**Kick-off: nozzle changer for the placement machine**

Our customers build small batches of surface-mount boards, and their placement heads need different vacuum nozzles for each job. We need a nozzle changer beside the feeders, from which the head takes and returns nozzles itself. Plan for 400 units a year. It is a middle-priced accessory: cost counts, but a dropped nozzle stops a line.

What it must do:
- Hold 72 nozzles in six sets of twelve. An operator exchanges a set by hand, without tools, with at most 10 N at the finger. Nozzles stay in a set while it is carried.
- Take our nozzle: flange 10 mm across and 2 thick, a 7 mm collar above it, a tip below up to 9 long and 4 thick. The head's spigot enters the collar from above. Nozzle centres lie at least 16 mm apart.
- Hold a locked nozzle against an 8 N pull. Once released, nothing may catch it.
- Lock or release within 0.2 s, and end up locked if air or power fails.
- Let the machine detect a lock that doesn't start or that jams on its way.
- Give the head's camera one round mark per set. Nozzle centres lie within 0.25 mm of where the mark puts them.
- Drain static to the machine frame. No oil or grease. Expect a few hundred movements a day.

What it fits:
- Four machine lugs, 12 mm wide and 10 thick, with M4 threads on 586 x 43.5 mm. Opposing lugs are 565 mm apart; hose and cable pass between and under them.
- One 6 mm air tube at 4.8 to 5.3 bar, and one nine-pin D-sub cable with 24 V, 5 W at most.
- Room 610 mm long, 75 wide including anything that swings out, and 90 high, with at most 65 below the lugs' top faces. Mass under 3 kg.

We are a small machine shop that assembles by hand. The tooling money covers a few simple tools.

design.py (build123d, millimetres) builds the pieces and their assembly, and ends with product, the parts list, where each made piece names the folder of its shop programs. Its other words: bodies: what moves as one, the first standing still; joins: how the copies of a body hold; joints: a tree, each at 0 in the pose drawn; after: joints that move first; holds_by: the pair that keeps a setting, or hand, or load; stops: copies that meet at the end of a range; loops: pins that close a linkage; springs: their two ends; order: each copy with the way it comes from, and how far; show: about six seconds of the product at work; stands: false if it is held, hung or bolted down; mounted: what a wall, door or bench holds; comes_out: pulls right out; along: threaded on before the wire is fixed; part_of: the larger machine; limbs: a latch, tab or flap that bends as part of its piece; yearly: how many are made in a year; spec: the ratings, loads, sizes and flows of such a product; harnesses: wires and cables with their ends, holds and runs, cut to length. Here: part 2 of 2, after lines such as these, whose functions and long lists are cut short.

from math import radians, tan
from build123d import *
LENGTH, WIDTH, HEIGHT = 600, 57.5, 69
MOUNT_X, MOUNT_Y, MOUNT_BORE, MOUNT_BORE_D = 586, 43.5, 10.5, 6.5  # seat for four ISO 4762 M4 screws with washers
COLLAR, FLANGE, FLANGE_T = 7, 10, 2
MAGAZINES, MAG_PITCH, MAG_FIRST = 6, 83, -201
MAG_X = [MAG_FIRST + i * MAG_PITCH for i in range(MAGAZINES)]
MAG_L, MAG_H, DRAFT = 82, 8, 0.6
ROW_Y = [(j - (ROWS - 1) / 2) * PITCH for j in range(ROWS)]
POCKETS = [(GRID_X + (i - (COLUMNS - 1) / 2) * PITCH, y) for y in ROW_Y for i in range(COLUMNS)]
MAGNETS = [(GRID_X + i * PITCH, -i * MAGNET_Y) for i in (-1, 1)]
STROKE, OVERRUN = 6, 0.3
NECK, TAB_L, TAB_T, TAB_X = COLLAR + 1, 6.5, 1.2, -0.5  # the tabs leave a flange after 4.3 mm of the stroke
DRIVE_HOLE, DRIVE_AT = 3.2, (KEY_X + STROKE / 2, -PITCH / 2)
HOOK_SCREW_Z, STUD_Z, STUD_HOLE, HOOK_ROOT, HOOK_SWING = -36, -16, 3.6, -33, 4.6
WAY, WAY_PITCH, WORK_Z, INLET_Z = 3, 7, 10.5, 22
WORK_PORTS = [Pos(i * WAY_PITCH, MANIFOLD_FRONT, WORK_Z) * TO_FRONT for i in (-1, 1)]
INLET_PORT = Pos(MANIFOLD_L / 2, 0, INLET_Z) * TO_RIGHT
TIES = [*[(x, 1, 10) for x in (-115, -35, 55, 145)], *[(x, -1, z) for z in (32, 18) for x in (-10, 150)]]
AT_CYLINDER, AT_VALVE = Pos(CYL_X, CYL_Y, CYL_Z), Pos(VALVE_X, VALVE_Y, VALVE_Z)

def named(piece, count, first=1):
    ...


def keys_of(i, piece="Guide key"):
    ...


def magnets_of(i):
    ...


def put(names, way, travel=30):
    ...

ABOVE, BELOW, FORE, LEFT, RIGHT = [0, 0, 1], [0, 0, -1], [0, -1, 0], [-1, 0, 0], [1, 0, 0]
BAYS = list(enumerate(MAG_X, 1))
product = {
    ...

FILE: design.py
    "order": [  # the screws of bracket, flag and hooks are tightened last, in that order, with the magazines seated
        {"put": ["Beam-1"]},
        put(named("Locating pin", 2 * MAGAZINES), ABOVE), put(named("Deck magnet", len(MAGNETS) * MAGAZINES), ABOVE), put(named("Slide pad", 3), ABOVE),
        {"group": "bar", "steps": [{"put": ["Slide bar-1"]}, put(named("Drive pin", MAGAZINES), ABOVE)]}, put("@bar", ABOVE),
        put(named("Guide bush", 3), ABOVE), put(named("Guide screw", 3), ABOVE), put(named("Lock nut", 3), BELOW, HEIGHT),
        {"group": "cylinder", "steps": [
            {"put": ["Air cylinder-1", "Piston rod-1"]}, put(named("Throttle", 2), FORE), put("Cylinder bracket-1", RIGHT), put(named("Cylinder screw", 4), RIGHT, 50),
            put("Rod washer-1", LEFT), put("Drive block-1", LEFT), put("Rod screw-1", LEFT), put("Sensor flag-1", BELOW), put(named("Flag screw", 2), BELOW)]},
        put("@cylinder", BELOW, HEIGHT), put(named("Bracket washer", 2), BELOW, HEIGHT), put(named("Bracket screw", 2), BELOW, HEIGHT),
        put(named("Bar screw", 2), ABOVE),
        {"group": "valve", "steps": [
            {"put": ["Valve block-1"]}, put("Air coupling-1", RIGHT), put("Silencer-1", LEFT), put("Silencer-2", RIGHT), put(named("Elbow", 2), FORE),
            put("Valve-1", BELOW), put(named("Valve screw", 2), BELOW)]},
        put("@valve", BELOW, HEIGHT), put(named("Block screw", 2), BELOW, HEIGHT), put(named("Standoff", 4), BELOW, HEIGHT),
        {"group": "board", "steps": [{"put": ["Control board-1"]}, put(["Light barrier-1", "Machine plug-1"], BELOW)]},
        {"put": ["@board"], "path": [[-8, 0, 0], [0, 0, -HEIGHT]]}, put(named("Board screw", 4), BELOW, HEIGHT),
        *[{"put": [f"Tie mount-{i}"], "path": [[0, -3 * side, 0], [0, 0, -40]]} for i, (x, side, z) in enumerate(TIES, 1)],
        put(named("Spring hook", MAGAZINES), FORE), put(named("Hook screw", MAGAZINES), FORE), put(named("Stop stud", MAGAZINES), FORE),
        *[step for i, x in BAYS for step in (  # the spring lies slack until the plate covers it, and is held back for the last key
            {"group": f"magazine {i}", "steps": [
                {"put": [f"Magazine body-{i}"]}, put(magnets_of(i), BELOW), put(f"Fiducial ring-{i}", ABOVE), put(f"Return spring-{i}", ABOVE),
                put(f"Locking plate-{i}", ABOVE), put(keys_of(i), ABOVE), put(keys_of(i, "Key washer"), BELOW), put(keys_of(i, "Key screw"), BELOW)]},
            put(f"@magazine {i}", ABOVE))],
    ],
    "show": [
        *[{"move": {"unlock": to}, "seconds": 0.8} for to in (STROKE, 0, STROKE, 0)],
        {"move": {"hook 2": HOOK_SWING}, "seconds": 0.4}, {"move": {"lift 2": 30}, "seconds": 1.1},
        {"move": {"lift 2": 0}, "seconds": 1.1}, {"move": {"hook 2": 0}, "seconds": 0.3},
    ],
    "spec": {
        "size": [LENGTH, 63, 80], "volts": 24, "watts": 1.5, "bar": 5.3, "range_c": [15, 40], "grams": 2350,
        "mates": [["Beam-1", f"machine seat, four screws on {MOUNT_X} x {MOUNT_Y}"], ["Air coupling-1", "push-in 6"], ["Machine plug-1", "D-sub 9"],
                  *[[body, f"twelve seats for a {FLANGE} x {FLANGE_T} flange under a collar of {COLLAR}"] for body in named("Magazine body", MAGAZINES)]],
        "work": [{"drive": "unlock", "by": "fluid", "out": "lock 1", "travel": STROKE, "newtons": 10, "rated": 96}],
        "loads": [{"on": "Locking plate-3", "newtons": 10, "way": ABOVE, "at": [MAG_X[2] + POCKETS[-2][0], ROW_Y[-1] + NECK / 2, HEIGHT + MAG_H + TAB_T / 2]},
                  {"on": "Locking plate-5", "newtons": 107, "way": LEFT, "at": [MAG_X[4] + POCKETS[-2][0], ROW_Y[-1] - NECK / 2, HEIGHT + MAG_H + TAB_T / 2]},
                  {"on": "Drive pin-3", "newtons": 107, "way": RIGHT, "at": [MAG_X[2] + DRIVE_AT[0], DRIVE_AT[1], HEIGHT + MAG_H + 1]},
                  {"on": "Magazine body-4", "newtons": 20, "way": BELOW}, {"in": "Valve block-1", "bar": 5.3}],
        # The valve block's supply and work passages; the air goes on through valve, hoses and throttles to the cylinder
        "flows": [{"of": "air", "bar": 5.3, "bore": 2, "in": (AT_VALVE * port * Pos(0, 0, 4)).position, "out": (AT_VALVE * Pos(i * WAY_PITCH, 0, 1)).position}
                  for i, port in ((0, INLET_PORT), (-1, WORK_PORTS[0]), (1, WORK_PORTS[1]))],
    },
}
